**Kick-off: card-reading drawing robot toy**

Our customer is a consumer toy brand that sells under its own name and has us make the product under contract. It wants a desk toy for children from three years: the child puts a picture card into a little robot, which says the word and draws the picture on paper with a felt marker. It should look like a small character that draws with its own arms.

**Volume and price:** 100,000 a year. A middle-priced toy; every part has to earn its cost.

**Needs**
- Drawing field at least 50 x 50 mm. A closed figure must close within 2 mm.
- Between strokes the marker clears the paper by at least 3 mm everywhere in the field.
- Cards are 54 x 86 x 0.5 mm. The range will grow to 200 pictures.
- Markers are 10 mm across and 90 mm long, with a shoulder 17.8 mm above the nib. A child changes them without tools.
- Body no more than 150 mm across and 135 mm high without a card. Total mass under 600 g.
- The retail carton is 200 mm wide inside. Whatever doesn't fit is attached by a parent, by hand, and can't go on wrongly.
- Rechargeable over USB-C. Rating 3.7 V, 5 W; 1.7 hours of drawing on a charge.

**Handling**
- With the body held, the arms take 10 N up or down where they stand out furthest, and 5 N at the pen, without damage. If a child presses harder, the first thing to break must be something a parent can replace.
- Indoor use. EN 71 and EN IEC 62115 apply.

**Our shop**
We are a plastics moulder with an assembly line; electronics, motors and springs are bought in. Our presses take moulds with at most two side slides. The line has no time to adjust each unit by hand.

# The design

**What the pen needs**

The marker weighs 6 g. With a light spring behind it, and free to rise, it presses on the paper with at most 0.06 + 0.3 = 0.36 N. At a friction of 0.4 the drag is 0.14 N, so drawing is light work. The hard cases are the child's hand on the arms, and lifting a pen that stands up to 165 mm in front of the body's centre.

**Two arms, one closed linkage**

A single jointed arm without a belt needs its second motor at the elbow. That puts about 35 g some 97 mm from the shoulder, with wires along an arm that a child grips. A gantry carries the pen well but doesn't look like a character. I choose a flat five-bar linkage: two shoulder motors in the body, two upper arms of 97 mm, two forearms of 119 mm, and the pen where they meet. Nothing electrical leaves the body.

The shoulder axes are 38 mm apart. The motors' mounting ears are 37 mm long, so they just fit side by side. The arms swing 25° back and 45° forward, which covers 60 x 60 mm, from 105 to 165 mm ahead of the centre.

In the far corners a forearm carries about 1.2 times the drag: 1.2 x 0.14 N x 97 mm = 0.016 N m at the shoulder. A small geared stepper gives 0.029 N m. One half step is 360/4096 = 0.09°, or 0.15 mm at the elbow. Four crush ribs in each inner link grip the shaft's flats, so the link adds no backlash. There are no encoders: the arms home one after the other against the rear ends of the body's side slots.

**Arms that bend round the face**

The goggles fill the front of the head. A straight upper arm to the same elbow would leave the body 32° further forward. At full swing it would come out about 35 mm from the middle, where the goggles reach down to 57 mm and the lifted arm up to 61 mm. So the inner link runs straight out to the side, and a curved arm turns forward outside the body.

**Lifting a pen that carries no motor**

A lifting motor at the pen would bring back the wires and the weight. Instead the whole motor frame rocks on a crosswise hinge. At its rear, 38.5 mm behind the hinge, a micro servo turns an acetal cam with 2.2 mm of throw against a block in the lower shell. The frame tilts 5.6°, from 1.2° down to 4.4° up. Fully up, the rigid nib stands 1.1 + 105 x sin 4.4° = 9 mm above the paper at the near edge and 14 mm at the far one.

A return spring 24 mm ahead of the hinge keeps the cam on its block. Lifted, it still gives 0.84 N/mm x 5.1 mm x 24 mm = 0.10 N m, against an estimated 0.05 N m from the arms at full reach. With the pen down it presses with 6.3 N, which is 6.3 x 24/38.5 = 3.9 N at the cam and 3.9 x 2.2 mm = 0.009 N m at the servo before friction. The servo is rated 0.04 N m.

**Coupling the arms by hand**

Each curved arm ends in a 7° wedge that a collar, an M16 x 1.5 union nut, draws into the inner link. The wedge leaves no play in roll, which a plain square plug would. A fin on top lets it in one way up only. With the fins in the middle the two inner links would be alike, and the arm set could also be coupled back to front, with the pen behind the robot. So the fins stand 1.3 mm behind the middle, which takes a left and a right inner link. Back to front, a fin is 2 x 1.3 = 2.6 mm off its slot. Fin and slot are 2 and 2.4 mm wide, so they miss each other by 0.4 mm: the fin meets the link's solid face, and the collar stops 1 mm short of its thread.

With 10 N at an elbow, the wedge at the link's face carries 515 N mm of torsion and 188 N mm of bending. On 9.6 x 4.6 mm that is about 19 MPa combined, before any rise at the step behind it, against some 40 MPa for ABS. I expect the arm set to yield near 17 N and the inner link near 20 N, so the replaceable part should go first, but with 3 N between two estimates the notches in both have to be worked out. The inner links' bars are solid, 11 x 5.6 mm, because they work in torsion; the arm set's have two flutes 1 mm deep.

**Holding the marker**

The marker stands on a lip in the guide tube, which sets its height without adjustment. With the pen down the holder sinks and the marker rises in it, by 2.3 mm at the far edge; the cap leaves it 6 mm. If the arms sag there by the 6 mm that I estimate, a peg in the cap meets the marker, and the nib carries part of their weight, beyond the drag above. As 2.3 + 6 mm is more than 6, the cap must leave at least 2.3 mm more; then that has to be tested. A bayonet holds the cap, whose hooks wedge on an 8° slope. The guide tube is welded to the left forearm's ring, and the right ring turns on it.

**Reading the card**

Seven bits give only 128 codes, so I use eight, which give 256. Eight reflective sensors at 6 mm pitch span 42 mm of the 54 mm card. They sit 1 mm from its face, near its hidden end, in a black guide under the crown.

**Mouldings**

At 100,000 a year all the plastic parts are injection moulded: ABS, with polycarbonate for the tinted goggles and acetal for the cam. The shells are 3 mm thick, with most ribs 1.1 to 2 mm at the tip. No mould has more than two slides. Pads and cards are die-cut.

**Supply and leads**

One protected 18650 cell of 2400 mAh lies low in the base. Drawing takes 0.9 A. A 2 A resettable fuse sits beside the cell's socket on the port board. The motor leads are clipped to the frame and flex only at its hinge. They rise behind fences that shut them off from the arm slots. The head's three leads form one tied loop, long enough to plug in with the head lying behind the body.

**Assembly and service**

Port board, cell and return spring go into the lower shell. The motor unit, built on the bench, drops into its forks; the chassis caps its hinge pins and carries the main board. A gauge with both fins shows on the bench whether the left and right inner links have been swapped. The head is filled upside down, plugged in and closed with four screws from below. The arm set is built separately: the collar goes on before the arm's flange is welded. The cell isn't meant to be changed by the user.

**Check against the brief**

- Drawing field: met, 60 x 60 mm for 50 x 50.
- Closing within 2 mm: to be tested. Elbows have 0.2 mm of play and the hub 0.25 mm; the motors' gear backlash comes on top, 1.7 mm at the elbow for each degree: its limit has to be agreed with the maker, or a spring must take it up.
- Pen clearance of 3 mm: to be tested. I estimate that sag and play take 3.5 mm near the body and 6 mm at full reach, which leaves about 5.5 and 8 mm.
- Cards: met, the guide is 54.6 x 1.2 mm inside. 200 pictures: met for the codes, 256; that the memory holds 200 drawings and words is to be tested.
- Marker, changed without tools: met, by the cap's bayonet.
- Spoken word: met, by a 28 mm loudspeaker.
- Body: met, 129 mm of 150 over the ears and 121 mm of 135 high.
- Mass: met, 518 g of 600.
- Carton: met, 165 mm of 200 over the inner links with the arms off; the arm set, 221 mm over its elbows as drawn, folds narrower.
- Fitting by hand: met. One way only: met. The fins are on top, which stops the arm set going on upside down, and behind the middle, which stops it going on back to front.
- USB-C and 3.7 V: met, by a Type-C socket and one 3.7 V cell.
- 5 W: met while drawing, 3.7 V x 0.9 A = 3.3 W. The servo's start takes 1.9 A, or 7 W, for a moment: the buyer must say whether the rating allows it, or the start be limited.
- 1.7 hours: met, 0.9 A x 1.7 h = 1.5 Ah of 2.4.
- 10 N and 5 N on the arms, and the order of failure: to be tested; the figures above are estimates, and 5 N at the pen isn't worked out yet.
- EN 71 and EN IEC 62115: to be tested, once the finger gaps at the arm slots are worked out. 
- Two slides at most: met, two in the head dome. No setting by hand: met, the arms home themselves and a lip sets the marker.
- Price: not costed.

Other weak spots: a stalled stepper loses steps until the next homing, the arm slots are open to dust, and the thick bars cool slowly in the mould. So it must home before each picture, and dust and moulding time have to be worked out.

design.py (build123d, millimetres) builds the pieces and their assembly, and ends with product, the parts list, where each made piece names the folder of its shop programs. Its other words: bodies: what moves as one, the first standing still; joins: how the copies of a body hold; joints: a tree, each at 0 in the pose drawn; after: joints that move first; loose: taken away before the rest moves; stops: copies that meet at the end of a range; loops: pins that close a linkage; followers: pushed along until they touch; springs: their two ends; cables: drawn only; order: each copy with the way it comes from, and how far; show: about six seconds of the product at work; beside: lies by the product; in_place: wound, tied or threaded where it sits; yearly: how many are made in a year; spec: the ratings, loads, sizes and flows of such a product; drives: what moves each axis; tools: tool points with their payload. Part 1 of 3:

FILE: design.py
"""Card-reading drawing robot JQR-02: a five-bar pen linkage on a rocking motor frame, in a helmet-shaped shell."""

import functools
import math

from build123d import *


DRAFT = 1  # degrees, on faces that show
RIB_DRAFT = 0.6  # degrees, on ribs, posts and bores
WALL = 3
PLATE = 2.2  # decks, covers and straps inside
RIB = 1.4
LEAD_IN = 0.4
SEAT_PLAY = 0.2  # on the diameter of seats
WELD_BITE, WELD_L = 0.1, 1.6  # ultrasonic shear seams: what melts on each side, and over what length
LAP = 0.1  # end play between faces that turn on each other

# Body
BODY_R = 55
SEAM_Z = 53
FLOOR_Z = 0.8  # the shell's underside; the pad stands out below it
DOME_ARCS = [(240, 6.5), (43, 51.5)]  # radius and turn from the seam upward; the crown closes them
BOWL_ARCS = [(600, 2.5), (42, 24)]  # from the seam downward; the heel closes them
LIP_T, LIP_H, LIP_PLAY = 1.3, 2, 0.25
SLOT_FRONT, SLOT_REAR, SLOT_LOW, SLOT_HIGH, SLOT_R = -21, 41, 45, 66, 3
PAD_D, PAD_T = 62, 2
PORT_Z, PORT_FLOOR_Y, PORT_WALL_Y, PORT_W, PORT_H = 20, 49.5, 48.5, 17, 7
USB_W, USB_H, USB_L = 8.9, 3.2, 6.8  # USB Type-C receptacle, mouth 8.4 x 2.6
LAMP_X, LAMP_D = -6.8, 1.4  # charge lamp
GRILLE_Z, GRILLE_HOLE, GRILLE_STEP, GRILLE_RINGS = 78, 1.8, 2.9, 4

# Goggles
LENS_R, LENS_T, LENS_CENTRE = 72, 2, (0, 13.5, 74)  # a spherical face
LENS_HALF = [(0, 96), (19, 94.6), (32, 92.2), (40.5, 89.6), (44.4, 86), (46, 80), (46, 73), (44.2, 65.5), (40, 59.2), (33, 56.4), (25, 56.5), (17, 59), (10, 63.3), (4.5, 67.6), (0, 69)]  # x, z
RIM_T, RIM_LEDGE, RIM_BACK_Y, LENS_PLAY = 1.3, 1, -15, 0.2
LENS_PEGS, LENS_PEG_D, LENS_PEG_END_Y = [(-28, 75), (28, 75)], 3, -42  # behind the printed pupils

# Ears
EAR_Z, EAR_ROOT_X, EAR_WALL = 72.5, 44, 2.2
EAR_STEPS = [(58.5, 19, 2.8), (61.6, 15.2, 2.2), (64.5, 12, 2.4)]  # outer face, radius, rounding
EAR_FOOT_W, EAR_SCREW_X = 9, 45.5

# Buttons
BUTTON_Y, BUTTON_PROUD = -4, 0.6
DRAW_KEY = (26, 22, 9)  # width, depth, corner radius
SMALL_KEY_D, SMALL_KEY_X = 8.5, 23.5
KEY_PLAY, KEY_WALL, KEY_FLANGE, KEY_STEM_D, KEY_CROSS = 0.2, 1.2, 1.2, 2.4, 7
DRAW_KEY_Z, SMALL_KEY_Z = 113.1, 109.2  # tops of the flanges
KEY_FLOAT = 0.4  # from a flange to the dome, so that no tolerance holds a switch down
SWITCH_W, SWITCH_H, SWITCH_BODY_H, SWITCH_PLUNGER_D, SWITCH_TRAVEL = 6, 5, 3.5, 3.5, 0.25  # 6 x 6 tactile switch

# Card and reader
CARD_W, CARD_H, CARD_T, CARD_R = 54, 86, 0.5, 4
CARD_Y, CARD_Z = 24, 98  # its lower edge
CARD_SLOT = (55, 1.2)
GUIDE_WALL, GUIDE_SCREWS = 1.8, [(-14, 7.5), (14, 7.5)]
SENSORS, SENSOR_PITCH, SENSOR_Z, SENSOR_WINDOW = 8, 6, 3.7, (3.8, 6.2)  # one for each bit of the bar code; each stands in its window, 1 from the card
READER_Y, READER_SCREW_X, READER_SCREW_Z, READER_LEG = -2.5, 21.5, -7.5, (4.4, 5.6)  # from the card's lower edge

# Linkage
ARM_Z = 55  # middle of the upper arms
SHOULDER_X, SHOULDER_Y = 19, 25
ELBOW_X, ELBOW_Y = 101.5, -26.5
FOREARM = 119
BAR_W, BAR_T = 11, 5.6
GROOVE_W, GROOVE_Y, GROOVE_DEPTH = 2.2, 1.8, 1  # two flutes under each bar of the arm set; shallow, since the bars work in torsion
BLEND_R = 2.5  # where a bar runs into an eye
BEND_X, BEND_R = 68, 21.5  # where the curved arm starts to bend, from the shoulder
SWING_BACK, SWING_FORWARD = 25, 45  # back to the end of the slot, forward until the collar nears the shell
EYE_D, PLUG_D = 18, 11.4
PIN_D, PIN_PLAY, EYE_FLOOR, PLUG_T = 6, 0.2, 2.2, 1.2
SNAP_T, SNAP_ANGLE, SNAP_BARB, SNAP_NOSE = 0.9, 36, 0.35, 1.2  # the elbow plug's two tongues
COLLAR_X, COLLAR_L, COLLAR_BAND, COLLAR_D, COLLAR_NECK_D = 56, 15, 9, 18.8, 16.8
THREAD_D, THREAD_PITCH, THREAD_L = 16, 1.5, 4  # M16 x 1.5 on the inner link's head; the collar backs off further than it is long
HEAD_X, JOINT_X, NOSE_D, COLLAR_BORE = 56.3, 63.7, 13.9, 14.3  # the head's back and face; behind its thread the collar is bored to the thread's core
SOCKET_DEPTH, BLADE_W, BLADE_T, BLADE_WEDGE, FIT_PLAY = 6.2, 9.6, 4.6, 7, 0.3  # the arm's plug wedges on its flats, so it has no play in roll
FIN_T, FIN_REACH, FIN_ASIDE = 2, 4.5, 1.3  # on top only, so that an arm can't be coupled upside down; behind the middle, so that the arm set can't be coupled back to front
FLANGE_D, FLANGE_BORE, FLANGE_T, FLANGE_GAP = 14, 10.6, 2.3, 0.3  # the gap to the link's face is left for the wedge to draw in
LIP_BORE, COLLAR_LIP, SKIRT_BORE = 12, 1.5, 14.6  # the collar's unbroken lip, and the skirt that clears the arm's bend
JOURNAL_D, JOURNAL_H, LINK_PLAY = 6.8, 2.8, 0.3

# Pen holder
HUB_D, HUB_WINDOW_R, HUB_WINDOW_ANGLE, HUB_WINDOW_TURN = 21.2, 9.6, 46, 30
HUB_ROOF, CAP_TURN = 2, 25  # the cap's bayonet
TUBE_D, TUBE_L, TUBE_FLANGE_D, TUBE_FLANGE_T = 14, 27, 20, 2
TUBE_JOURNAL_D, HUB_PLAY = 15.2, 0.25  # inside the right forearm's ring
TUBE_NECK_D, TUBE_BORE, TUBE_MOUTH, TUBE_LIP = 13.2, 10.2, 8, 1.5  # takes markers up to 10
CAP_D, CAP_TOP_D, CAP_H, CAP_CROWN, CAP_WALL, CAP_BORE = 18.8, 15, 42.5, 1.5, 1.4, 14.4
HOOK_LEG, HOOK_FOOT, HOOK_H = 18, 22, 3  # degrees of the leg and of its foot; the foot's height
HOOK_RAMP, HOOK_TIGHT = 8, 12  # degrees: the foot's slope, which locks itself, and how far it is under the roof when tight
CAP_RIB_Z, CAP_RIB_PLAY = 14, 0.3  # three ribs guide the marker's end
CAP_SEAT_Z, CAP_PEG_H, CAP_PEG_TIGHT = 37, 3.4, 0.2  # the peg spreads the spring's end coil, and stops the marker 6 above its seat
PEN_SPRING_D, PEN_SPRING_WIRE, PEN_SPRING_COILS, PEN_SPRING_FREE = 7, 0.3, 7, 13  # presses the marker down with 0.12 to 0.3 N
CAP_AT = (0, 78)
MARKER_D, MARKER_SHOULDER, MARKER_BARREL, MARKER_L = 10, 17.8, 84, 90

# Shoulder motors: 24BYJ48 geared steppers
MOTOR_Z = 46  # face of the ears
CAN_D, CAN_H, CAN_OFFSET, MOTOR_EAR_PITCH, MOTOR_EAR_W, MOTOR_EAR_T, MOTOR_HOLE = 24, 19, 7, 31, 6, 0.8, 3.2
SHAFT_D, SHAFT_L, SHAFT_FLATS, SHAFT_FLATS_L, MOTOR_BOSS_D, MOTOR_BOSS_H = 5, 10, 3, 6, 9, 1.5
WIRE_BOX_W, WIRE_BOX_OUT = 14.6, 15
CRUSH, CRUSH_D, CRUSH_X = 0.2, 0.8, 1.3  # interference across the flats, and the ribs that take it
PLUG_GRIP = 0.03

# Pen lift
HINGE_Z, HINGE_D, HINGE_L, HINGE_X = 38, 3, 16, 33.4  # two pins across the body's middle
HINGE_TIGHT, HINGE_PLAY = 0.05, 0.2  # the pins are pressed into the frame, and turn in the forks
FORK_X, FORK_T, FORK_W, FORK_Z = 43, 2.5, 7.4, 46.5  # deep enough to guide the pins while the return spring still holds the frame up
FRAME_X, FRAME_FRONT, FRAME_REAR, SKIRT_H = 41.3, -6, 32.1, 8.5
RAIL_R, RAIL_ANGLES = 21.4, (-55, 12)  # backs the inner links when a hand presses on the arms
COVER_X, COVER_REAR, COVER_POSTS = 28, 31, [(-22, -2.5), (22, -2.5), (0, 24.3)]
SERVO_AT = (-1.1, 38.5, 37.7)  # where its axis meets the underside of its ears
SERVO_L, SERVO_W, SERVO_EARS, SERVO_EAR_T, SERVO_HOLES, SERVO_HOLE = 22.8, 12.2, 32.3, 2.5, 27.8, 2  # 9 g micro servo
SERVO_UP, SERVO_DOWN, SERVO_AXIS, SERVO_BOSS_D, SERVO_BOSS_H, SERVO_GEAR_D = 6.8, 15.9, 6.1, 11.6, 4, 5.6
SPLINE_D, SPLINE_H, SPLINE_TEETH = 4.8, 3, 21
BULKHEAD_T, BULKHEAD_FRONT = 4.2, 28.5
CAM_R, CAM_THROW, CAM_T, CAM_WEB = 6.5, 2.2, 3.6, 1.2
CAM_DRAWN, CAM_UP = 50, 140  # degrees from pen down: as it stands here, and fully lifted, where it is also parked
SPRING_Y, SPRING_Z, SPRING_D, SPRING_WIRE, SPRING_COILS, SPRING_FREE = -24, 27, 6, 0.6, 10, 23  # lifts the pen with twice the weight of the arms at full reach
SPRING_PEG_H, LIFT_STOP = 3, 2.2  # the frame's peg; degrees that a hand can tip the frame forward
TONGUE_W = 10

# Inside the lower shell
SHELL_SCREWS = [(-35, -25), (35, -25), (-23.5, 39.5), (23.5, 39.5)]
WELL_Z, WELL_D, WELL_BORE = 71, 8.8, 6.2  # where the dome's posts meet the screw wells
CHASSIS_R, CHASSIS_REAR, CHASSIS_WING_X, CHASSIS_WING_Y = 51, -8.5, 42.2, 10
GUARD_R, GUARD_Z, GUARD_T, GUARD_ANGLES = 53.4, 50.5, 1.6, (-20, 10)
CHASSIS_SCREWS = [(-46, -6), (-46, 6), (46, -6), (46, 6), (0, -41)]
WALL_RIBS = (-119, -105, -75, -61)  # degrees round the body
BAY_R, BAY_ANGLES = 39, (-56.5, -35.5)  # notches in the chassis's rim, through which the leads rise
FENCE_END, FENCE_Z = (45.5, -21), 65.5  # walls that shut the leads off from the arm slots
CELL_D, CELL_L, CELL_Y, CELL_Z, CRADLE_X = 18.6, 68, -2, 14.6, 22  # protected 18650 cell
CELL_PLAY, BUTTRESS_Y, BUTTRESS_T, BUTTRESS_Z = 0.4, 4, 2, 20  # two ribs stand edge on to each end of the cell
STRAP_W, STRAP_T, STRAP_SPAN, STRAP_Z, FOAM, FOAM_CORNER, FOAM_SQUEEZE = 12, 2, 29.6, 19, (10, 12, 2), 1, 0.6
SPEAKER_Y, SPEAKER_D, SPEAKER_H, SPEAKER_RIM, SPEAKER_RIM_H, SPEAKER_SHEET = 45.2, 28, 5, 2, 0.6, 0.5
SPEAKER_TRAY, SPEAKER_FLOOR, SPEAKER_CUP, SPEAKER_VENT = 2.6, 22, 13.5, 2.2
SPEAKER_FOAM = (10, 3.5)  # presses the rim up into its seat
SPEAKER_SCREWS = [(-17.3, 45), (17.3, 45)]

# Boards: outline, screws, and each socket's place, turn and kind
BOARD_T, BOARD_HOLE = 1.6, 2.4
MAIN_Z, MAIN_OUTLINE = 68, [(-30, 6), (-30, -33), (-22.5, -42), (-14, -47), (14, -47), (22.5, -42), (30, -33), (30, 6)]
MAIN_SCREWS = [(-20, -37), (20, -37), (-25.5, -12), (25.5, -12)]
MAIN_SOCKETS = {"left motor": (-25.5, -24.5, 270, "XH5"), "right motor": (25.5, -24.5, 90, "XH5"), "servo": (-9, -42.5, 0, "PH3"), "buttons": (-15, 2, 0, "PH4"),
                "reader": (0.5, 2, 0, "PH8"), "speaker": (15, 2, 0, "PH2"), "power": (9, -42.5, 0, "XH2")}  # no other socket takes the power plug
PORT_OUTLINE = [(-17, 20), (10, 20), (10, 46.8), (6.5, 48.3), (-6.5, 48.3), (-17, 44.5)]
PORT_SCREWS = [(-13.5, 40), (6.5, 37.5)]
PORT_SOCKETS = {"cell": (-8, 23.5, 0, "PH3"), "power": (5.7, 23.5, 0, "PH2")}  # side entry
USB_MOUTH_Y = PORT_FLOOR_Y  # flush, so that a plug goes right home
KEYS_Z, KEYS_SIZE, KEYS_SCREWS = 101.4, (58, 30), [(x, y) for x in (-18, 18) for y in (-11.5, 11.5)]
KEYS_SOCKET = (-7, -10.5, 180, "PH4")  # on the underside
READER_OUTLINE = [(-26, -13), (26, -13), (26, 5), (23.5, 8), (-23.5, 8), (-26, 5)]
READER_SOCKET = (0, -9, 0, "PH8")
JST = {"PH": (2, 3.9, 4.5, 6, 8), "XH": (2.5, 4.9, 5.75, 7, 9.8)}  # pitch, length over the pins' span, depth, height, mated height

# Leads: the net and colour of each wire from pin 1 on, the same at both ends
LEADS = {"cell": {"GND": "black", "TEMP": "white", "VCELL": "red"}, "power": {"VBAT": "red", "GND": "black"}, "speaker": {"SPEAKER_P": "red", "SPEAKER_N": "black"},
         "servo": {"GND": "brown", "VSERVO": "red", "SERVO_PULSE": "orange"}, "motor": {"VBAT": "red", "COIL4": "orange", "COIL3": "yellow", "COIL2": "pink", "COIL1": "blue"},
         "buttons": {"GND": "black", "REPEAT_KEY": "grey", "DRAW_KEY": "grey", "POWER_KEY": "grey"},
         "reader": {"+3V3": "red", **dict.fromkeys(("BIT1", "BIT2", "BIT3", "BIT4", "GROUP_A", "GROUP_B"), "grey"), "GND": "black"}}
WIRE_D, SIGNAL_WIRE_D = 1.1, 0.9  # AWG 24 and AWG 28 with thin insulation
CLIP_SLOT, CLIP_W, CLIP_MOUTH = 1, 4.6, 1.5  # a lead's wires are pressed into the slot, one on the other
FLOOR_CLIP = (CRADLE_X, 12.5, 19.5)  # keeps the cell's lead and the power lead down under the motors; each clip is placed by the middle of its lead
MOTOR_CLIP, SERVO_CLIPS = (SHOULDER_X, FRAME_FRONT + 1, 30.5), [(-34, 25, 31), (-28, FRAME_FRONT + 1, 31)]  # on the frame, so that the leads flex only at its hinge
COMB_MOTOR, COMB_SUPPLY = (27, SHELL_SCREWS[0][1], 33.7), (22.5, SHELL_SCREWS[0][1], 34.5)  # slots in the bowl, which the chassis closes
SPEAKER_CLIP = (8, 29, 82)
LOOM_Y, LOOM_Z, LOOM_R, LOOM_D = -25, 88, 6, 5.4  # the head's three leads are tied into one loop
LOOM_FOLD_R, LOOM_TAIL = 9, 8  # the loop is folded to the right, and its end lies back along the main board
TIE_W, TIE_T, TIE_HEAD = 2.5, 1, (5, 4.7, 3.6)  # cable tie

# Tapping screws: thread, length, pilot hole, clearance hole, boss
BIG_SCREW = (2.9, 9.5, 2.3, 3.2, 6.2)
SMALL_SCREW = (2.2, 6.5, 1.75, 2.5, 4.8)
LONG_SCREW = (2.2, 9.5)  # through mouldings
DEEP_PILOT = 19  # cores the dome's tall posts
SERVO_SCREW = (1.9, 6.5, 1.5, 2, 4.2)
ELBOW_SCREW = (2.3, 5, 1.85, 8, 0.6)  # thread, length, pilot hole, flange, its thickness

# Sizes that follow from the above
UPPER_ARM = (ELBOW_X - SHOULDER_X, ELBOW_Y - SHOULDER_Y)
PEN_Y = ELBOW_Y - math.sqrt(FOREARM**2 - ELBOW_X**2)
FOREARM_ANGLE = math.degrees(math.acos(ELBOW_X / FOREARM))
LEVEL = BAR_T + LAP  # from one link's middle to the next
HUB_TOP = ARM_Z + LEVEL + BAR_T / 2
TUBE_Z = ARM_Z - LEVEL - BAR_T / 2 - LAP  # top of the guide tube's flange
NIB_Z = TUBE_Z - TUBE_FLANGE_T - TUBE_L + TUBE_LIP - MARKER_SHOULDER
FLANGE_X = JOINT_X + FLANGE_GAP
COLLAR_THREAD_L = HEAD_X + THREAD_L + THREAD_PITCH - COLLAR_X
LIP_Z = FLANGE_X + FLANGE_T - COLLAR_X
PEN_SPRING_FITTED = HUB_TOP + CAP_SEAT_Z - NIB_Z - MARKER_L  # with the cap on
CAN_Y = SHOULDER_Y - CAN_OFFSET
DECK_TOP = MOTOR_Z - MOTOR_EAR_T
DECK_Z = DECK_TOP - PLATE
MOTOR_SCREWS = [(s * SHOULDER_X + t * MOTOR_EAR_PITCH / 2, CAN_Y) for s in (-1, 1) for t in (-1, 1)]
COVER_Z = ARM_Z + BAR_T / 2 + LINK_PLAY
SERVO_MID_Z = SERVO_AT[2] + SERVO_L / 2 - SERVO_AXIS
SERVO_SCREW_Z = [SERVO_MID_Z + s * SERVO_HOLES / 2 for s in (-1, 1)]
SPLINE_TOP = SERVO_UP + SERVO_BOSS_H + SPLINE_H
CAM_X = SERVO_AT[0] + SPLINE_TOP + CAM_WEB - CAM_T / 2
BLOCK_Z = SERVO_AT[2] - CAM_R - CAM_THROW * math.cos(math.radians(CAM_DRAWN))
STRAP_SCREWS = [(0, CELL_Y + s * STRAP_SPAN / 2) for s in (-1, 1)]
PORT_BOARD_Z = PORT_Z - USB_H / 2 - BOARD_T
SWITCH_TOP = KEYS_Z + BOARD_T + SWITCH_H
SMALL_KEY_R = math.hypot(SMALL_KEY_X, BUTTON_Y)
CLAMP_Z = GRILLE_Z - SPEAKER_D / 2
SPEAKER_Z = GRILLE_Z + FOAM[2] - FOAM_SQUEEZE
EAR_SEAT_Z = SLOT_HIGH + EAR_WALL
KEYS_OUTLINE = [(s * KEYS_SIZE[0] / 2, t * KEYS_SIZE[1] / 2) for s, t in ((-1, -1), (1, -1), (1, 1), (-1, 1))]
READER_SCREWS = [(side * READER_SCREW_X, READER_SCREW_Z) for side in (-1, 1)]
TOP = 125  # above the crown: posts and ribs are drawn from here, and trimmed to the dome
ON_FLOOR = (Align.CENTER, Align.CENTER, Align.MIN)


def lean(height, angle=RIB_DRAFT):
    """What a drafted face gains over that height."""
    return abs(height) * math.tan(math.radians(angle))


def polar(radius, angle, centre=(0, 0)):
    return centre[0] + radius * math.cos(math.radians(angle)), centre[1] + radius * math.sin(math.radians(angle))


def round_post(places, root, tip, d, draft=RIB_DRAFT, mode=Mode.ADD, plane=Plane.XY):
    """Round posts or holes along the plane's normal, d across at the tip and wider at the root."""
    way = math.copysign(1, tip - root)
    with Locations(*[Plane(plane.from_local_coords((x, y, root)), plane.x_dir, plane.z_dir * way) for x, y in places]):
        if draft:
            Cone(d / 2 + lean(tip - root, draft), d / 2, abs(tip - root), align=ON_FLOOR, mode=mode)
        else:
            Cylinder(d / 2, abs(tip - root), align=ON_FLOOR, mode=mode)


def block(centre, size, root, tip, turn=0, corner=0, draft=RIB_DRAFT, mode=Mode.ADD, plane=Plane.XY):
    """A rib, pad or pocket along the plane's normal, of that size at the tip and larger at the root."""
    gain, way = lean(tip - root, draft), math.copysign(1, tip - root)
    base = Plane(plane.from_local_coords((*centre, root)), plane.x_dir, plane.z_dir * way)
    with BuildPart(mode=Mode.PRIVATE) as pad:
        with BuildSketch():
            Rectangle(size[0] + 2 * gain, size[1] + 2 * gain, rotation=way * turn)
        extrude(amount=abs(tip - root), taper=draft)
        if corner:
            fillet([edge for edge in pad.edges() if abs(edge.tangent_at().Z) > 0.9], corner)
    add(base * pad.part, mode=mode)


def rib(a, b, root, tip, thick=RIB):
    """A drafted rib from a to b."""
    block(((a[0] + b[0]) / 2, (a[1] + b[1]) / 2), (math.dist(a, b), thick), root, tip, math.degrees(math.atan2(b[1] - a[1], b[0] - a[0])))


def tie(place, root, tip, thick=RIB):
    """A rib from a post straight out to the shell's wall."""
    rib(place, polar(BODY_R, math.degrees(math.atan2(place[1], place[0]))), root, tip, thick)


def bore(places, mouth, floor, d, lead_in=LEAD_IN, plane=Plane.XY):
    """Cored holes with a lead-in at the mouth."""
    round_post(places, mouth, floor, d, 0, Mode.SUBTRACT, plane)
    if lead_in:
        round_post(places, mouth, mouth + math.copysign(lead_in, floor - mouth), d, 45, Mode.SUBTRACT, plane)


def pilot(places, mouth, floor, screw):
    """Drafted holes for tapping screws, of the screw's pilot size in the middle of its grip."""
    round_post(places, mouth, floor, screw[2] - 2 * lean(abs(floor - mouth) - screw[0]), mode=Mode.SUBTRACT)
    round_post(places, mouth, mouth + math.copysign(LEAD_IN, floor - mouth), screw[2], 45, Mode.SUBTRACT)


def turned(points, plane=Plane.XZ, axis=Axis.Z, mode=Mode.ADD):
    """Revolves a polygon; a third number on a corner rounds it, or if negative chamfers it."""
    with BuildSketch(plane) as profile:
        Polygon(*[p[:2] for p in points], align=None)
        for x, y, radius in (p for p in points if len(p) == 3):
            (fillet if radius > 0 else chamfer)(profile.vertices().sort_by_distance((x, y, 0))[0], abs(radius))
    revolve(profile.sketch, axis, mode=mode)


def sector(inner, outer, start, end, root, tip, corner=0, taper=0):
    """A piece of a ring about Z, between two angles; its outer corners may be rounded."""
    with BuildPart(mode=Mode.PRIVATE) as piece:
        with BuildSketch(Plane.XY.offset(root)):
            with BuildLine():
                ThreePointArc(*[polar(outer, a) for a in (start, (start + end) / 2, end)])
                Line(polar(outer, end), polar(inner, end))
                ThreePointArc(*[polar(inner, a) for a in (end, (start + end) / 2, start)])
                Line(polar(inner, start), polar(outer, start))
            make_face()
        extrude(amount=tip - root)
        if taper:
            draft(piece.faces().filter_by(Plane.XY, reverse=True), Plane.XY.offset(root), taper)
        if corner:
            fillet([edge for edge in piece.edges() if abs(edge.tangent_at().Z) > 0.9 and math.hypot(edge.center().X, edge.center().Y) > (inner + outer) / 2], corner)
    add(piece.part)


def open_slot(place, turn, wide, mouth, floor, flare, through=4):
    """A drafted slot with a flared mouth, cut across a rib whose faces look along "turn"."""
    way, half = math.copysign(1, mouth - floor), wide / 2 + lean(mouth - floor)
    side = [(wide / 2, floor), (half, mouth - way * 2 * flare), (half + flare, mouth)]
    with BuildSketch(Plane((*place, 0), x_dir=(*polar(1, turn + 90), 0), z_dir=(*polar(1, turn), 0))) as slot:
        Polygon(*side, *[(-x, z) for x, z in side[::-1]], align=None)
    extrude(slot.sketch, amount=through / 2, both=True, mode=Mode.SUBTRACT)


def wire_clip(at, turn, root, name):
    """A forked rib that grows from the height "root" and grips that lead."""
    way, half = math.copysign(1, at[2] - root), len(LEADS[name]) * WIRE_D / 2
    mouth = at[2] + way * (half + CLIP_MOUTH)
    block(at[:2], (RIB, CLIP_W), root, mouth, turn)
    open_slot(at[:2], turn, CLIP_SLOT, mouth, at[2] - way * half, 0.5)


@functools.cache
def skin(side, inset=0, past=0):
    """The body above (1) or below (-1) the seam as a solid, inset from its outer face, and carried on straight for "past" beyond the seam."""
    r, z, angle, arcs = BODY_R, SEAM_Z, DRAFT, []
    for radius, turn in [*(DOME_ARCS if side > 0 else BOWL_ARCS), (None, None)]:
        cos, sin = math.cos(math.radians(angle)), math.sin(math.radians(angle))
        radius = radius or (r / cos if side > 0 else (z - FLOOR_Z) / (1 - sin))
        centre, end = (r - radius * cos, z - side * radius * sin), angle + turn if turn else 90
        start = angle if arcs else math.degrees(math.asin(radius * sin / (radius - inset)))
        arcs.append([polar(radius - inset, side * a, centre) for a in (start, (start + end) / 2, end)])
        (r, z), angle = polar(radius, side * end, centre), end
    rim, pole = arcs[0][0], arcs[-1][-1]
    with BuildPart() as body:
        with BuildSketch(Plane.XZ):
            with BuildLine():
                for points in arcs:
                    ThreePointArc(*points)
                Polyline(pole, *([(0, pole[1])] if side < 0 else []), (0, SEAM_Z - side * past), *([(rim[0], SEAM_Z - side * past)] if past else []), rim)
            make_face()
        revolve(axis=Axis.Z)
    return body.part


def ceiling(x, y):
    """The height of the dome's inner face."""
    return max(point.Z for point, _ in skin(1, WALL).find_intersection_points(Axis((x, y, SEAM_Z), (0, 0, 1))))


def arm_slots(reach=80):
    """The two side slots for the arms, widest at the seam. Their rear ends lie along the links' flanks: the arms home against them."""
    with BuildPart() as slots:
        with BuildSketch(Plane.YZ.offset(BODY_R / 2 + 6)) as window:
            low, high = lean(SEAM_Z - SLOT_LOW, 2 * DRAFT), lean(SLOT_HIGH - SEAM_Z, 2 * DRAFT)
            Polygon((SLOT_FRONT, SEAM_Z), (SLOT_FRONT + low, SLOT_LOW), (SLOT_REAR, SLOT_LOW), (SLOT_REAR, SLOT_HIGH), (SLOT_FRONT + high, SLOT_HIGH), align=None)
            fillet([v for v in window.vertices() if abs(v.Y - SEAM_Z) > 1], SLOT_R)
        extrude(amount=reach)
        with BuildSketch(Plane((SHOULDER_X, SHOULDER_Y, 0), x_dir=(*polar(1, SWING_BACK + 90), 0), z_dir=(*polar(1, SWING_BACK), 0))):
            Polygon((BAR_W / 2 + lean(ARM_Z - SEAM_Z, DRAFT), SEAM_Z), *[(y - lean(z - SEAM_Z, DRAFT), z) for y, z in ((BAR_W / 2, SLOT_LOW - 1), (BODY_R, SLOT_LOW - 1), (BODY_R, SLOT_HIGH + 1), (BAR_W / 2, SLOT_HIGH + 1))], align=None)
        extrude(amount=2 * reach, dir=(*polar(1, SWING_BACK), 0), mode=Mode.SUBTRACT)
        mirror(about=Plane.YZ)
    return slots.part


def goggle_outline(y, grow):
    """The lens's outline, grown by that much, as a face at y."""
    points = LENS_HALF + [(-x, z) for x, z in LENS_HALF[-2:0:-1]]
    moved = []
    for before, (x, z), after in zip(points[-1:] + points, points, points[1:] + points[:1]):
        span = math.dist(before, after)
        moved.append(Vector(x - grow * (after[1] - before[1]) / span, y, z + grow * (after[0] - before[0]) / span))
    run = [0]
    for a, b in zip(points, points[1:] + points[:1]):
        run.append(run[-1] + math.dist(a, b))
    return Face(Wire([Edge.make_spline(moved, periodic=True, parameters=run)]))


def goggle_prism(front, back):
    """The lens's outline drawn along Y, grown by one amount at the front and another at the back."""
    return Solid.make_loft([goggle_outline(LENS_CENTRE[1] - LENS_R - 2, front).outer_wire(), goggle_outline(RIM_BACK_Y, back).outer_wire()], ruled=True)


def lens_ball(inset=0):
    return Pos(LENS_CENTRE) * Rot(0, 0, 90) * Solid.make_sphere(LENS_R - inset)


FRONT = Plane.XZ  # its normal points to -Y: a depth on it is -y


def make_lower_shell():
    with BuildPart() as shell:
        # Screw wells, tied to the wall
        round_post(SHELL_SCREWS, 0, WELL_Z + 1, WELL_D)
        for place in SHELL_SCREWS:
            tie(place, 0, HINGE_Z - 2, 2)
        # Posts that carry the chassis, and between them the walls with the forks for the hinge pins
        round_post(CHASSIS_SCREWS, 0, HINGE_Z, SMALL_SCREW[4])
        for side in (-1, 1):
            block((side * FORK_X, 0), (FORK_T, 2 * CHASSIS_SCREWS[1][1] + BUTTRESS_T), 0, HINGE_Z)
            block((side * FORK_X, 0), (FORK_T - 2 * lean(FORK_Z - HINGE_Z), FORK_W), HINGE_Z, FORK_Z)
            open_slot((side * FORK_X, 0), 0, HINGE_D + HINGE_PLAY, FORK_Z, HINGE_Z, 0.8)
        round_post([(0, HINGE_Z)], -FORK_X - FORK_T, FORK_X + FORK_T, HINGE_D + HINGE_PLAY, 0, Mode.SUBTRACT, Plane.YZ)
        for place in CHASSIS_SCREWS:
            tie(place, 0, HINGE_Z - 2)
        for angle in WALL_RIBS:  # stiffen the bowl, and carry the chassis's front
            tie(polar(CHASSIS_R - 6, angle), 0, HINGE_Z)
        # The floor steps up over the pad's recess
        round_post([(0, 0)], FLOOR_Z + 1, PAD_T + WALL, PAD_D + WALL, 45)
        # Cradle for the cell, with the buttresses at its ends and the strap's posts
        for side in (-1, 1):
            block((side * CRADLE_X, CELL_Y), (RIB, CELL_D + 6), 0, CELL_Z - 2)
            for y in (CELL_Y - BUTTRESS_Y, CELL_Y + BUTTRESS_Y):
                rib((side * (CELL_L / 2 + CELL_PLAY), y), (side * FORK_X, y), 0, BUTTRESS_Z, BUTTRESS_T)
        with Locations(Location((0, CELL_Y, CELL_Z), (0, 90, 0))):
            Cylinder(CELL_D / 2, CELL_L, mode=Mode.SUBTRACT)
        round_post(STRAP_SCREWS, 0, STRAP_Z, SMALL_SCREW[4])
        # Clips behind the cell, and a comb at each front well, for the leads
        for side in (-1, 1):
            wire_clip((side * FLOOR_CLIP[0], *FLOOR_CLIP[1:]), 0, 0, "cell")
            rib((side * (COMB_SUPPLY[0] - CLIP_W / 2), COMB_SUPPLY[1]), (side * SHELL_SCREWS[1][0], COMB_SUPPLY[1]), 0, HINGE_Z)
            for (x, y, z), name in ((COMB_MOTOR, "motor"), (COMB_SUPPLY, "servo")):
                open_slot((side * x, y), 90, CLIP_SLOT, HINGE_Z, z - len(LEADS[name]) * WIRE_D / 2, 0.5)
        # Cross-shaped seat for the return spring; its peg guides the spring and stops the frame
        for turn in (-45, 45):
            block((0, SPRING_Y), (SPRING_D + 2, RIB), 0, SPRING_Z, turn)
            block((0, SPRING_Y), (SPRING_D - 2 * SPRING_WIRE - 0.7, RIB - 0.3), SPRING_Z, DECK_Z - SPRING_PEG_H - lean(SPRING_Y, LIFT_STOP), turn)
        # Block that the cam bears on
        rib((CAM_X, SERVO_AT[1] - 5), (CAM_X, BODY_R), 0, BLOCK_Z, 2)
        # Posts for the port board, and the wall behind the port's recess
        round_post(PORT_SCREWS, 0, PORT_BOARD_Z, SMALL_SCREW[4])
        block((0, PORT_WALL_Y + 4), (PORT_W + 2 * RIB + 4, 8), 0, PORT_Z + PORT_H / 2 + RIB)
        add(skin(-1, WALL / 2, WELL_Z), mode=Mode.INTERSECT)
        # Bowl, with the lip that locates the dome
        add(skin(-1) - skin(-1, WALL, 1))
        inner = BODY_R - WALL
        turned([(inner, SEAM_Z - 0.01), (inner + LIP_T, SEAM_Z - 0.01), (inner + LIP_T, SEAM_Z + LIP_H - 0.3), (inner + LIP_T - 0.3, SEAM_Z + LIP_H), (inner + 0.05, SEAM_Z + LIP_H)])
        add(arm_slots() - Pos(0, 0, SLOT_LOW) * Solid.make_cylinder(inner - 1.5, 30), mode=Mode.SUBTRACT)
        # Holes for screws
        round_post(SHELL_SCREWS, 0, WELL_Z - PLATE, WELL_BORE, mode=Mode.SUBTRACT)
        round_post(SHELL_SCREWS, WELL_Z - PLATE, WELL_Z, BIG_SCREW[3], 0, Mode.SUBTRACT)
        round_post(SHELL_SCREWS, WELL_Z + 1, WELL_Z, BIG_SCREW[4] + 0.2, 10, Mode.SUBTRACT)
        pilot(CHASSIS_SCREWS, HINGE_Z, HINGE_Z - 16, SMALL_SCREW)
        pilot(STRAP_SCREWS, STRAP_Z, STRAP_Z - 13.5, SMALL_SCREW)
        pilot(PORT_SCREWS, PORT_BOARD_Z, PORT_BOARD_Z - 9, SMALL_SCREW)
        # Recess for the pad; port recess with the USB Type-C opening and the lamp hole
        round_post([(0, 0)], 0, PAD_T, PAD_D + 0.4, 0, Mode.SUBTRACT)
        block((0, PORT_Z), (PORT_W, PORT_H), -BODY_R, -PORT_FLOOR_Y, corner=1, draft=2 * DRAFT, mode=Mode.SUBTRACT, plane=FRONT)
        block((0, PORT_Z), (USB_W + 0.5, USB_H + 0.5), -BODY_R, 2 - PORT_FLOOR_Y, corner=USB_H / 2, draft=0, mode=Mode.SUBTRACT, plane=FRONT)
        round_post([(LAMP_X, PORT_Z - 0.6)], -BODY_R, 2 - PORT_FLOOR_Y, LAMP_D, 0, Mode.SUBTRACT, FRONT)
    return shell.part


def grille_holes():
    return [(0, GRILLE_Z)] + [polar(ring * GRILLE_STEP, 60 * k / ring, (0, GRILLE_Z)) for ring in range(1, GRILLE_RINGS + 1) for k in range(6 * ring)]


def ear_notches(reach=8):
    with BuildPart() as notches:
        for side in (-1, 1):
            block((side * (BODY_R - WALL - 2 + reach / 2), 0), (reach, EAR_FOOT_W + 0.4), SLOT_HIGH - 1, EAR_SEAT_Z + 0.15, draft=0)
    return notches.part


def make_head_dome():
    small_keys = [(side * SMALL_KEY_X, BUTTON_Y) for side in (-1, 1)]
    ear_screws = [(side * EAR_SCREW_X, 0) for side in (-1, 1)]
    key_screws = [(x, y + BUTTON_Y) for x, y in KEYS_SCREWS]
    guide_screws = [(x, y + CARD_Y) for x, y in GUIDE_SCREWS]
    with BuildPart() as rim:  # the brow and frame of the goggles, with the ledge that the lens lies on
        add(goggle_prism(RIM_T, RIM_T + 0.7) & lens_ball())
        add(goggle_prism(-RIM_LEDGE, -RIM_LEDGE - 0.7), mode=Mode.SUBTRACT)
        add(goggle_prism(LENS_PLAY, LENS_PLAY) - lens_ball(LENS_T + 0.05), mode=Mode.SUBTRACT)
        add(skin(1, 0.5, 5), mode=Mode.SUBTRACT)
    with BuildPart() as dome:
        # Two grooved rails that the speaker's rim slides up into
        for side in (-1, 1):
            block((side * (SPEAKER_D / 2 + 0.3), SPEAKER_Y + 2.9), (3, 11), TOP, CLAMP_Z)
        with BuildPart(mode=Mode.SUBTRACT):
            thick = SPEAKER_RIM_H + SPEAKER_SHEET
            block((0, SPEAKER_Y - thick / 2), (SPEAKER_D + 0.3, thick + 0.3), CLAMP_Z, SPEAKER_Z)
            with Locations(Location((0, SPEAKER_Y - thick / 2, SPEAKER_Z), (90, 0, 0))):
                Cylinder(SPEAKER_D / 2 + 0.02, thick + 0.25)
        round_post(SPEAKER_SCREWS, TOP, CLAMP_Z, SMALL_SCREW[4])
        # Posts for the shell screws, the ears, the button board and the card guide
        round_post(SHELL_SCREWS, TOP, WELL_Z, BIG_SCREW[4])
        round_post(ear_screws, TOP, EAR_SEAT_Z, SMALL_SCREW[4])
        for place in SHELL_SCREWS + ear_screws:
            tie(place, TOP, WELL_Z + 2, RIB - 0.3)
        round_post(key_screws, TOP, KEYS_Z + BOARD_T, SMALL_SCREW[4] - 0.3)
        round_post(guide_screws, TOP, CARD_Z, SMALL_SCREW[4] - 0.3)
        # Collars that guide the buttons
        ring = KEY_PLAY + RIB
        block((0, BUTTON_Y), (DRAW_KEY[0] + 2 * ring, DRAW_KEY[1] + 2 * ring), TOP, DRAW_KEY_Z + KEY_FLOAT, corner=DRAW_KEY[2] + ring)
        round_post(small_keys, TOP, SMALL_KEY_Z + KEY_FLOAT, SMALL_KEY_D + 2 * ring)
        add(skin(1, WALL / 2), mode=Mode.INTERSECT)
        # Helmet, with the rebate for the lower shell's lip
        add(skin(1) - skin(1, WALL, 1))
        add(rim.part)
        round_post([(0, 0)], SEAM_Z, SEAM_Z + LIP_H + 0.2, 2 * (BODY_R - WALL + LIP_T + LIP_PLAY) - 0.1, DRAFT, Mode.SUBTRACT)
        add(arm_slots() - Pos(0, 0, SLOT_LOW) * Solid.make_cylinder(BODY_R - WALL - 2, 30), mode=Mode.SUBTRACT)
        # Openings for the buttons and the card
        block((0, BUTTON_Y), (DRAW_KEY[0] + 2 * KEY_PLAY - 0.1, DRAW_KEY[1] + 2 * KEY_PLAY - 0.1), DRAW_KEY_Z, TOP - 4, corner=DRAW_KEY[2] + KEY_PLAY, mode=Mode.SUBTRACT)
        round_post(small_keys, SMALL_KEY_Z, TOP - 6, SMALL_KEY_D + 2 * KEY_PLAY - 0.1, mode=Mode.SUBTRACT)
        for x, y in small_keys:  # a notch clocks each small button
            angle = math.degrees(math.atan2(y, x))
            block(polar(SMALL_KEY_R - SMALL_KEY_D / 2 - 1, angle), (3, KEY_WALL + 0.4), SMALL_KEY_Z, SMALL_KEY_Z + KEY_FLOAT + 2.5, angle, mode=Mode.SUBTRACT)
        block((0, CARD_Y), CARD_SLOT, TOP, CARD_Z + 6, draft=DRAFT, mode=Mode.SUBTRACT)
        # Notches for the ears' feet, holes for the lens's pegs, speaker grille
        add(ear_notches(), mode=Mode.SUBTRACT)
        round_post(LENS_PEGS, BODY_R, -LENS_PEG_END_Y - 2, LENS_PEG_D + 0.2, mode=Mode.SUBTRACT, plane=FRONT)
        with BuildPart(mode=Mode.SUBTRACT):
            round_post(grille_holes(), -BODY_R, -SPEAKER_Y - 1, GRILLE_HOLE, plane=FRONT)
        # Pilot holes
        for place in SHELL_SCREWS:
            pilot([place], WELL_Z, ceiling(*place) - 0.5, BIG_SCREW)
        pilot(ear_screws, EAR_SEAT_Z, EAR_SEAT_Z + DEEP_PILOT, SMALL_SCREW)
        pilot(SPEAKER_SCREWS, CLAMP_Z, CLAMP_Z + DEEP_PILOT, SMALL_SCREW)
        pilot(key_screws, KEYS_Z + BOARD_T, KEYS_Z + BOARD_T + 9, SMALL_SCREW)
        pilot(guide_screws, CARD_Z, CARD_Z + 8.5, SMALL_SCREW)
    return dome.part


def make_goggle_lens():
    with BuildPart() as lens:
        round_post(LENS_PEGS, BODY_R + 3, -LENS_PEG_END_Y, LENS_PEG_D - 0.1, plane=FRONT)
        add(lens_ball(LENS_T / 2), mode=Mode.INTERSECT)
        add((goggle_prism(0, 0) & lens_ball()) - lens_ball(LENS_T))
    return lens.part


def ear_body(inset):
    """The stepped ear about its axis, inset from its outer face, with its flat underside."""
    points, x = [(EAR_ROOT_X - 8 * bool(inset), 0)], EAR_ROOT_X - 8 * bool(inset)
    for face, radius, rounding in EAR_STEPS:
        points += [(x, radius - inset + lean(face - x, 2 * DRAFT)), (face - inset, radius - inset, max(rounding - inset, 0.4))]
        x = face - inset
    with BuildPart() as body:
        turned(points + [(x, 0)], Plane.XZ.rotated((180, 0, 0)), Axis.X)
        split(bisect_by=Plane((BODY_R - 0.5, 0, SLOT_HIGH - EAR_Z + inset + lean(BODY_R - EAR_SCREW_X) * (1 if inset else -1)), z_dir=(-lean(1), 0, 1)))
    return body.part


def make_ear():
    with BuildPart() as ear:
        add(ear_body(0))
        add(ear_body(EAR_WALL), mode=Mode.SUBTRACT)
        add(Pos(0, 0, -EAR_Z) * skin(1, -0.02), mode=Mode.SUBTRACT)
        # Foot that reaches into the dome and is screwed to it
        reach = EAR_FOOT_W / 2
        block((0, SLOT_HIGH - EAR_Z + EAR_WALL / 2), (EAR_FOOT_W - 0.3, EAR_WALL - 2 * lean(reach)), BODY_R + 0.5, EAR_SCREW_X - reach, plane=Plane.YZ)
        round_post([(EAR_SCREW_X, 0)], SLOT_HIGH - EAR_Z - 1, EAR_SEAT_Z - EAR_Z + 1, SMALL_SCREW[3], 0, Mode.SUBTRACT)
    return ear.part


def make_draw_button():
    """Its origin lies in the middle of its flange's top."""
    (wide, deep, corner), down = DRAW_KEY, Pos(0, -BUTTON_Y, -DRAW_KEY_Z)
    with BuildPart() as button:
        block((0, 0), (wide - 0.2, deep - 0.2), 0, 10, corner=corner - 0.1)
        add(down * skin(1, -BUTTON_PROUD), mode=Mode.INTERSECT)
        fillet(button.faces().sort_by(Axis.Z)[-1].edges(), 0.6)
        block((0, 0), (wide + 2 * RIB, deep + 2 * RIB), -KEY_FLANGE, 0, corner=corner + RIB, draft=0)
        with BuildPart(mode=Mode.SUBTRACT):  # hollow, with a ribbed stem that presses the switch
            block((0, 0), (wide - 2 * KEY_WALL - 0.3, deep - 2 * KEY_WALL - 0.3), -KEY_FLANGE, 10, corner=corner - KEY_WALL)
            add(down * skin(1, 1), mode=Mode.INTERSECT)
        with BuildPart():
            for turn, span in ((0, wide), (90, deep)):
                block((0, 0), (span - 1.5, 1.2), 10, 0, turn)
                block((0, 0), (KEY_CROSS, 1), 0, SWITCH_TOP - DRAW_KEY_Z + 0.6, turn)
            round_post([(0, 0)], 10, SWITCH_TOP - DRAW_KEY_Z, KEY_STEM_D)
            add(down * skin(1, 0.3), mode=Mode.INTERSECT)
    return button.part


def make_small_button():
    """The dome's axis lies toward -X."""
    down = Pos(-SMALL_KEY_R, 0, -SMALL_KEY_Z) * Rot(0, 0, 90)
    with BuildPart() as button:
        round_post([(0, 0)], 0, 10, SMALL_KEY_D - 0.2)
        add(down * skin(1, -BUTTON_PROUD), mode=Mode.INTERSECT)
        fillet(button.faces().sort_by(Axis.Z)[-1].edges(), 0.5)
        round_post([(0, 0)], -KEY_FLANGE, 0, SMALL_KEY_D + 2 * RIB, 0)
        block((-SMALL_KEY_D / 2 - 0.4, 0), (1.6, KEY_WALL), 0, 2)  # key
        with BuildPart(mode=Mode.SUBTRACT):  # hollow, with a stem that presses the switch
            round_post([(0, 0)], -KEY_FLANGE, 10, SMALL_KEY_D - 2 * KEY_WALL - 0.3)
            add(down * skin(1, 1), mode=Mode.INTERSECT)
        round_post([(0, 0)], 6, SWITCH_TOP - SMALL_KEY_Z, KEY_STEM_D - 0.4)
    return button.part


def sensor_places():
    return [((k - (SENSORS - 1) / 2) * SENSOR_PITCH, SENSOR_Z) for k in range(SENSORS)]


def make_card_guide():
    """Its origin lies in the middle of the card's lower edge."""
    wide, deep = CARD_SLOT[0] + 2 * GUIDE_WALL - 0.4, CARD_SLOT[1] + 2 * GUIDE_WALL - 0.4
    with BuildPart() as guide:
        block((0, 0), (wide, deep), 0, 20)
        add(Pos(0, -CARD_Y, -CARD_Z) * skin(1, WALL + 0.3), mode=Mode.INTERSECT)
        block((0, 0), (CARD_SLOT[0] - 0.4, CARD_SLOT[1]), 20, 0, mode=Mode.SUBTRACT)
        with BuildSketch():  # floor, with the flange that is screwed to the dome
            with Locations((0, READER_Y)):
                Rectangle(wide + 0.8, READER_LEG[1] + 0.4, align=(Align.CENTER, Align.MIN))
            with Locations((0, GUIDE_SCREWS[0][1] / 2 + 1.5)):
                RectangleRounded(2 * GUIDE_SCREWS[1][0] + 8, GUIDE_SCREWS[0][1] + 4, 3)
        extrude(amount=-PLATE)
        for x, z in READER_SCREWS:  # legs that carry the reader board
            block((x, READER_Y + READER_LEG[1] / 2 + lean(z)), READER_LEG, -PLATE, z - 2.8)
        bore(READER_SCREWS, -READER_Y, -READER_Y - READER_LEG[1] - 1, SMALL_SCREW[2], 0, FRONT)
        for place in sensor_places():
            block(place, SENSOR_WINDOW, -READER_Y, 0, draft=2 * DRAFT, mode=Mode.SUBTRACT, plane=FRONT)
        bore(GUIDE_SCREWS, 0, -PLATE, SMALL_SCREW[3])
        wire_clip((SPEAKER_CLIP[0], SPEAKER_CLIP[1] - CARD_Y, SPEAKER_CLIP[2] - CARD_Z), 90, -PLATE, "speaker")
    return guide.part


def make_speaker_clamp():
    with BuildPart() as clamp:
        with BuildSketch():
            SlotCenterToCenter(2 * SPEAKER_SCREWS[1][0], SMALL_SCREW[4] + 1)
        extrude(amount=-PLATE)
        block((0, SPEAKER_FOAM[1] / 2 + 0.6), (SPEAKER_CUP, 1), 0, 1.2)  # the foam is stuck on against this fence
        bore([(x, 0) for x, _ in SPEAKER_SCREWS], 0, -PLATE, SMALL_SCREW[3])
    return clamp.part

def make_motor_frame():
    skirt, rear = DECK_Z - SKIRT_H, SERVO_AT[1] + SERVO_W / 2 - 1
    bulkhead = (SERVO_AT[0] - BULKHEAD_T / 2, (BULKHEAD_FRONT + rear) / 2)
    with BuildPart() as frame:
        # Deck, with a tongue for the return spring
        with BuildSketch(Plane.XY.offset(DECK_Z)) as deck:
            with Locations((0, (FRAME_FRONT + FRAME_REAR) / 2)):
                Rectangle(2 * FRAME_X, FRAME_REAR - FRAME_FRONT)
            chamfer(deck.vertices().group_by(Axis.Y)[-1], 2)
            with Locations((0, (SPRING_Y + FRAME_FRONT) / 2)):
                SlotCenterToCenter(FRAME_FRONT - SPRING_Y, TONGUE_W, rotation=90)
        extrude(amount=PLATE)
        rib((0, SPRING_Y), (0, 12), DECK_TOP, DECK_TOP + 4)
        round_post([(0, SPRING_Y)], DECK_Z, DECK_Z - SPRING_PEG_H, SPRING_D - 2 * SPRING_WIRE - 1, 5)
        # Skirts, hinge lugs and screw bosses under the deck
        rib((1 - FRAME_X, FRAME_FRONT + 1), (FRAME_X - 1, FRAME_FRONT + 1), DECK_Z, skirt + 2)
        rib((0, FRAME_FRONT + 1), (0, CAN_Y), DECK_Z, skirt + 2)
        rib((bulkhead[0], CAN_Y), (bulkhead[0], BULKHEAD_FRONT + 1), DECK_Z, skirt + 2)
        for side in (-1, 1):
            rib((side * (FRAME_X - 1.2), FRAME_FRONT + 0.2), (side * (FRAME_X - 1.2), SHOULDER_Y + 3), DECK_Z, skirt, 2.1)
            rib((side * (HINGE_X + 0.3), FRAME_FRONT + 1), (side * (HINGE_X + 0.3), 3.5), DECK_Z, skirt, 3.4)
            rib((side * MOTOR_SCREWS[3][0], CAN_Y), (side * (FRAME_X - 1.2), CAN_Y), DECK_Z, skirt + 2)
        rib(MOTOR_SCREWS[1], MOTOR_SCREWS[2], DECK_Z, skirt + 1.5, 3)
        round_post(MOTOR_SCREWS, DECK_Z, skirt + 1, BIG_SCREW[4] - 0.4)
        # Clips for the leads
        for side in (-1, 1):
            wire_clip((side * MOTOR_CLIP[0], *MOTOR_CLIP[1:]), 90, DECK_Z, "motor")
        for clip in SERVO_CLIPS:
            wire_clip(clip, 90, DECK_Z, "servo")
        # Rails under the inner links, and posts for the cover
        for side in (-1, 1):
            with BuildSketch(Plane.XY.offset(DECK_TOP)) as rail:
                points = [polar(RAIL_R, a, (SHOULDER_X, SHOULDER_Y)) for a in (RAIL_ANGLES[0], sum(RAIL_ANGLES) / 2, RAIL_ANGLES[1])]
                SlotArc(Edge.make_three_point_arc(*[(side * x, y) for x, y in points]), RIB + 0.2)
            extrude(amount=ARM_Z - BAR_T / 2 - LINK_PLAY - DECK_TOP, dir=(0, 0, 1), taper=RIB_DRAFT)
        round_post(COVER_POSTS, DECK_TOP, COVER_Z, SMALL_SCREW[4])
        # Forked bulkhead that the servo slides into
        size = (BULKHEAD_T - 0.3, rear - BULKHEAD_FRONT - 0.4)
        block(bulkhead, size, SERVO_MID_Z + 1.2, SERVO_SCREW_Z[1] + 2.8)
        block(bulkhead, size, SERVO_MID_Z + 1.2, SERVO_SCREW_Z[0] - 2.8)
        block((SERVO_AT[1] + 2, SERVO_MID_Z), (SERVO_W + 4.3, SERVO_L + 0.3), SERVO_AT[0] + 0.3, SERVO_AT[0] - BULKHEAD_T - 0.3, mode=Mode.SUBTRACT, plane=Plane.YZ)
        bore([(SERVO_AT[1], z) for z in SERVO_SCREW_Z], SERVO_AT[0], SERVO_AT[0] - BULKHEAD_T - 0.3, SERVO_SCREW[2], 0.3, Plane.YZ)
        # Openings for the motors; pilot and hinge holes
        for side in (-1, 1):
            round_post([(side * SHOULDER_X, CAN_Y)], skirt, DECK_TOP, CAN_D + 0.4, mode=Mode.SUBTRACT)
            block((side * SHOULDER_X, CAN_Y - WIRE_BOX_OUT / 2), (WIRE_BOX_W + 0.6, WIRE_BOX_OUT + 0.6), DECK_Z, DECK_TOP, mode=Mode.SUBTRACT)
            bore([(0, HINGE_Z)], side * FRAME_X, side * HINGE_X, HINGE_D - HINGE_TIGHT, plane=Plane.YZ)
        pilot(MOTOR_SCREWS, DECK_TOP, skirt, BIG_SCREW)
        pilot(COVER_POSTS, COVER_Z, DECK_TOP, SMALL_SCREW)
    return frame.part


def make_frame_cover():
    """Keeps the inner links on their shafts, and gives each a second bearing."""
    with BuildPart() as cover:
        with BuildSketch():
            with Locations((0, (FRAME_FRONT - 1 + COVER_REAR) / 2)):
                RectangleRounded(2 * COVER_X, COVER_REAR - FRAME_FRONT + 1, 5)
            with Locations((0, BULKHEAD_FRONT + 4.4)):
                RectangleRounded(16, 10, 2, mode=Mode.SUBTRACT)
        extrude(amount=PLATE)
        round_post(COVER_POSTS[:2], 0, -1.5, SMALL_SCREW[4] + 2.8, 0)  # sockets that locate it on the posts
        bore(COVER_POSTS[:2], -1.5, 0, SMALL_SCREW[4] + 0.2, 0.3)
        rib((-COVER_X + 3, 8), (COVER_X - 3, 8), PLATE, PLATE + 2)
        bore([(side * SHOULDER_X, SHOULDER_Y) for side in (-1, 1)], 0, PLATE, JOURNAL_D + 0.2)
        bore(COVER_POSTS, PLATE, 0, SMALL_SCREW[3], 0)
    return cover.part


def guard_line(inset):
    """Radius and height of the guards' outer face, or of a face that far inside it."""
    sill = SLOT_LOW - HINGE_Z + 0.2
    return [(CHASSIS_R - inset, PLATE), (CHASSIS_R + 0.4 - inset, sill + inset / 2), (GUARD_R - 0.1 - inset, sill + 1 + inset / 2), (GUARD_R - inset, GUARD_Z - HINGE_Z)]


def make_chassis():
    """Caps the hinge pins, guards the arm slots and carries the main board. Its origin lies on the hinge."""
    notch_x, fence = FORK_X + FORK_T / 2 + 0.3, FENCE_Z - HINGE_Z
    with BuildPart() as chassis:
        with BuildSketch():
            Circle(CHASSIS_R)
            with Locations((0, CHASSIS_WING_Y)):
                Rectangle(2 * BODY_R, BODY_R, align=(Align.CENTER, Align.MIN), mode=Mode.SUBTRACT)
            with Locations((0, CHASSIS_REAR)):
                Rectangle(2 * CHASSIS_WING_X, BODY_R, align=(Align.CENTER, Align.MIN), mode=Mode.SUBTRACT)
            Rectangle(2 * notch_x, FORK_W + 0.8, mode=Mode.SUBTRACT)  # it slides down over the forks
            with Locations((0, SPRING_Y / 2)):
                SlotCenterToCenter(-SPRING_Y, TONGUE_W + 3, rotation=90, mode=Mode.SUBTRACT)
            with Locations(*SHELL_SCREWS[:2]):
                Circle(WELL_D / 2 + 0.45, mode=Mode.SUBTRACT)
        extrude(amount=PLATE)
        for side in (-1, 1):
            with BuildPart(mode=Mode.SUBTRACT):  # open at the rim, so that no lead is threaded
                sector(BAY_R, BODY_R, *sorted(90 - side * (90 - angle) for angle in BAY_ANGLES), 0, PLATE)
            with BuildPart():  # guard that rises into the arm's slot
                sector(CHASSIS_R - 4, BODY_R + 2, *sorted(90 - side * (90 - angle) for angle in GUARD_ANGLES), PLATE, GUARD_Z - HINGE_Z, taper=5)
                turned(guard_line(0) + guard_line(GUARD_T)[::-1], mode=Mode.INTERSECT)
            rib((side * (notch_x + 0.2), 0), (side * (CHASSIS_R - 1), 0), PLATE, PLATE + 1.3, HINGE_D + 3)
            round_post([(0, 0)], side * FRAME_X, side * (HINGE_X + HINGE_L + 0.3), HINGE_D + HINGE_PLAY, 0, Mode.SUBTRACT, Plane.YZ)
            for x, y in (MAIN_SCREWS[1], FENCE_END):  # two fences shut the rising leads off from the arm slots
                rib((side * MAIN_SCREWS[3][0], MAIN_SCREWS[3][1]), (side * x, y), PLATE, fence)
        rib(MAIN_SCREWS[0], MAIN_SCREWS[1], PLATE, 5)
        round_post(MAIN_SCREWS, PLATE, MAIN_Z - HINGE_Z, SMALL_SCREW[4] + 0.4)
        round_post(MAIN_SCREWS, 0, MAIN_Z - HINGE_Z - 9, 2.6, mode=Mode.SUBTRACT)
        pilot(MAIN_SCREWS, MAIN_Z - HINGE_Z, MAIN_Z - HINGE_Z - 7, SMALL_SCREW)
        bore(CHASSIS_SCREWS, 0, PLATE, SMALL_SCREW[3])
    return chassis.part


def make_cam():
    """An eccentric on the servo's 21-tooth spline. Its origin lies on the spline's end, its lobe toward +X."""
    with BuildPart() as cam:
        with BuildSketch(Plane.XY.offset(CAM_WEB)):
            with Locations((CAM_THROW, 0)):
                Circle(CAM_R)
        extrude(amount=-CAM_T)
        chamfer(cam.edges().filter_by(GeomType.CIRCLE), 0.35)
        with BuildSketch():
            Circle(SPLINE_D / 2 + 0.02)
            with PolarLocations(SPLINE_D / 2, SPLINE_TEETH):
                Rectangle(0.4, 0.26, mode=Mode.SUBTRACT)
        extrude(amount=CAM_WEB - CAM_T, mode=Mode.SUBTRACT)
        round_post([(0, 0)], CAM_WEB - CAM_T, CAM_WEB - CAM_T + 0.3, SPLINE_D - 0.4, 50, Mode.SUBTRACT)
        bore([(0, 0)], CAM_WEB, 0, 2.2, 0)
        round_post([(CAM_THROW + CAM_R / 2 + 0.2, 0)], CAM_WEB, 2 * CAM_WEB - CAM_T, 2.8, mode=Mode.SUBTRACT)  # cores the lobe, and marks it
    return cam.part


STRAP_ARCH = (CELL_D + 0.6, CELL_Z + CELL_D / 2 + FOAM[2] - FOAM_SQUEEZE - STRAP_Z)  # width and height


def strap_arch(length):
    with BuildPart() as arch:
        block((0, 0), (length, STRAP_ARCH[0]), 0, STRAP_ARCH[1], draft=2 * DRAFT)
    return arch.part


def make_cell_strap():
    with BuildPart() as strap:
        with BuildSketch():
            RectangleRounded(STRAP_W, STRAP_SPAN + 7, 5)
        extrude(amount=PLATE)
        block((0, 0), (STRAP_W - 0.5, STRAP_ARCH[0] + 2 * STRAP_T), PLATE, STRAP_ARCH[1] + STRAP_T, draft=2 * DRAFT)
        add(strap_arch(2 * STRAP_W), mode=Mode.SUBTRACT)
        bore([(0, side * STRAP_SPAN / 2) for side in (-1, 1)], 0, PLATE, SMALL_SCREW[3])
    return strap.part


def bar_section(plane):
    """The links' section, with round flanks."""
    with BuildSketch(plane) as section:
        SlotOverall(BAR_W, BAR_T)
    return section.sketch


def groove_section(plane, y):
    with BuildSketch(plane) as section:
        with Locations((y, -BAR_T / 2)):
            Trapezoid(GROOVE_W, 2 * GROOVE_DEPTH, 90 - 3 * DRAFT)
    return section.sketch


def blends(radius):
    """The two blends of a bar that leaves an eye of that radius along +X."""
    y = BAR_W / 2 + BLEND_R
    x = math.sqrt((radius + BLEND_R) ** 2 - y**2)
    with BuildPart() as blend:
        with BuildSketch(Plane.YZ.offset(x)) as flank:
            SlotOverall(BAR_W, BAR_T)
            split(bisect_by=Plane.YZ.offset(GROOVE_Y / 2))
        revolve(flank.sketch, Axis((x, y, 0), (0, 0, -1)), math.degrees(math.atan2(x, y)) - 4)
        Cylinder(radius - 1, 2 * BAR_T, mode=Mode.SUBTRACT)
        mirror(about=Plane.XZ)
    return blend.part


def forearm_bar(end):
    """A forearm's bar, from its elbow's eye into the pen hub's ring."""
    extrude(bar_section(Plane.YZ.offset(PLUG_D / 2 + 0.5)), amount=end - PLUG_D / 2 - 0.5)
    add(blends(EYE_D / 2))
    start = EYE_D / 2 + 4
    for y in (-GROOVE_Y, GROOVE_Y):
        extrude(groove_section(Plane.YZ.offset(start), y), amount=FOREARM - HUB_D / 2 - 4 - start, mode=Mode.SUBTRACT)


def blade(root, tip, play=0):
    """The wedge of the arm's plug, or with play at its sides the socket for it. It is BLADE_T thick at the link's face."""
    with BuildPart() as wedge:
        for x in (root, tip):
            with BuildSketch(Plane.YZ.offset(x)):
                RectangleRounded(BLADE_W + play - 2 * lean(1, DRAFT) * (JOINT_X - x), BLADE_T - 2 * lean(1, BLADE_WEDGE) * (JOINT_X - x), 1)
        loft()
    return wedge.part
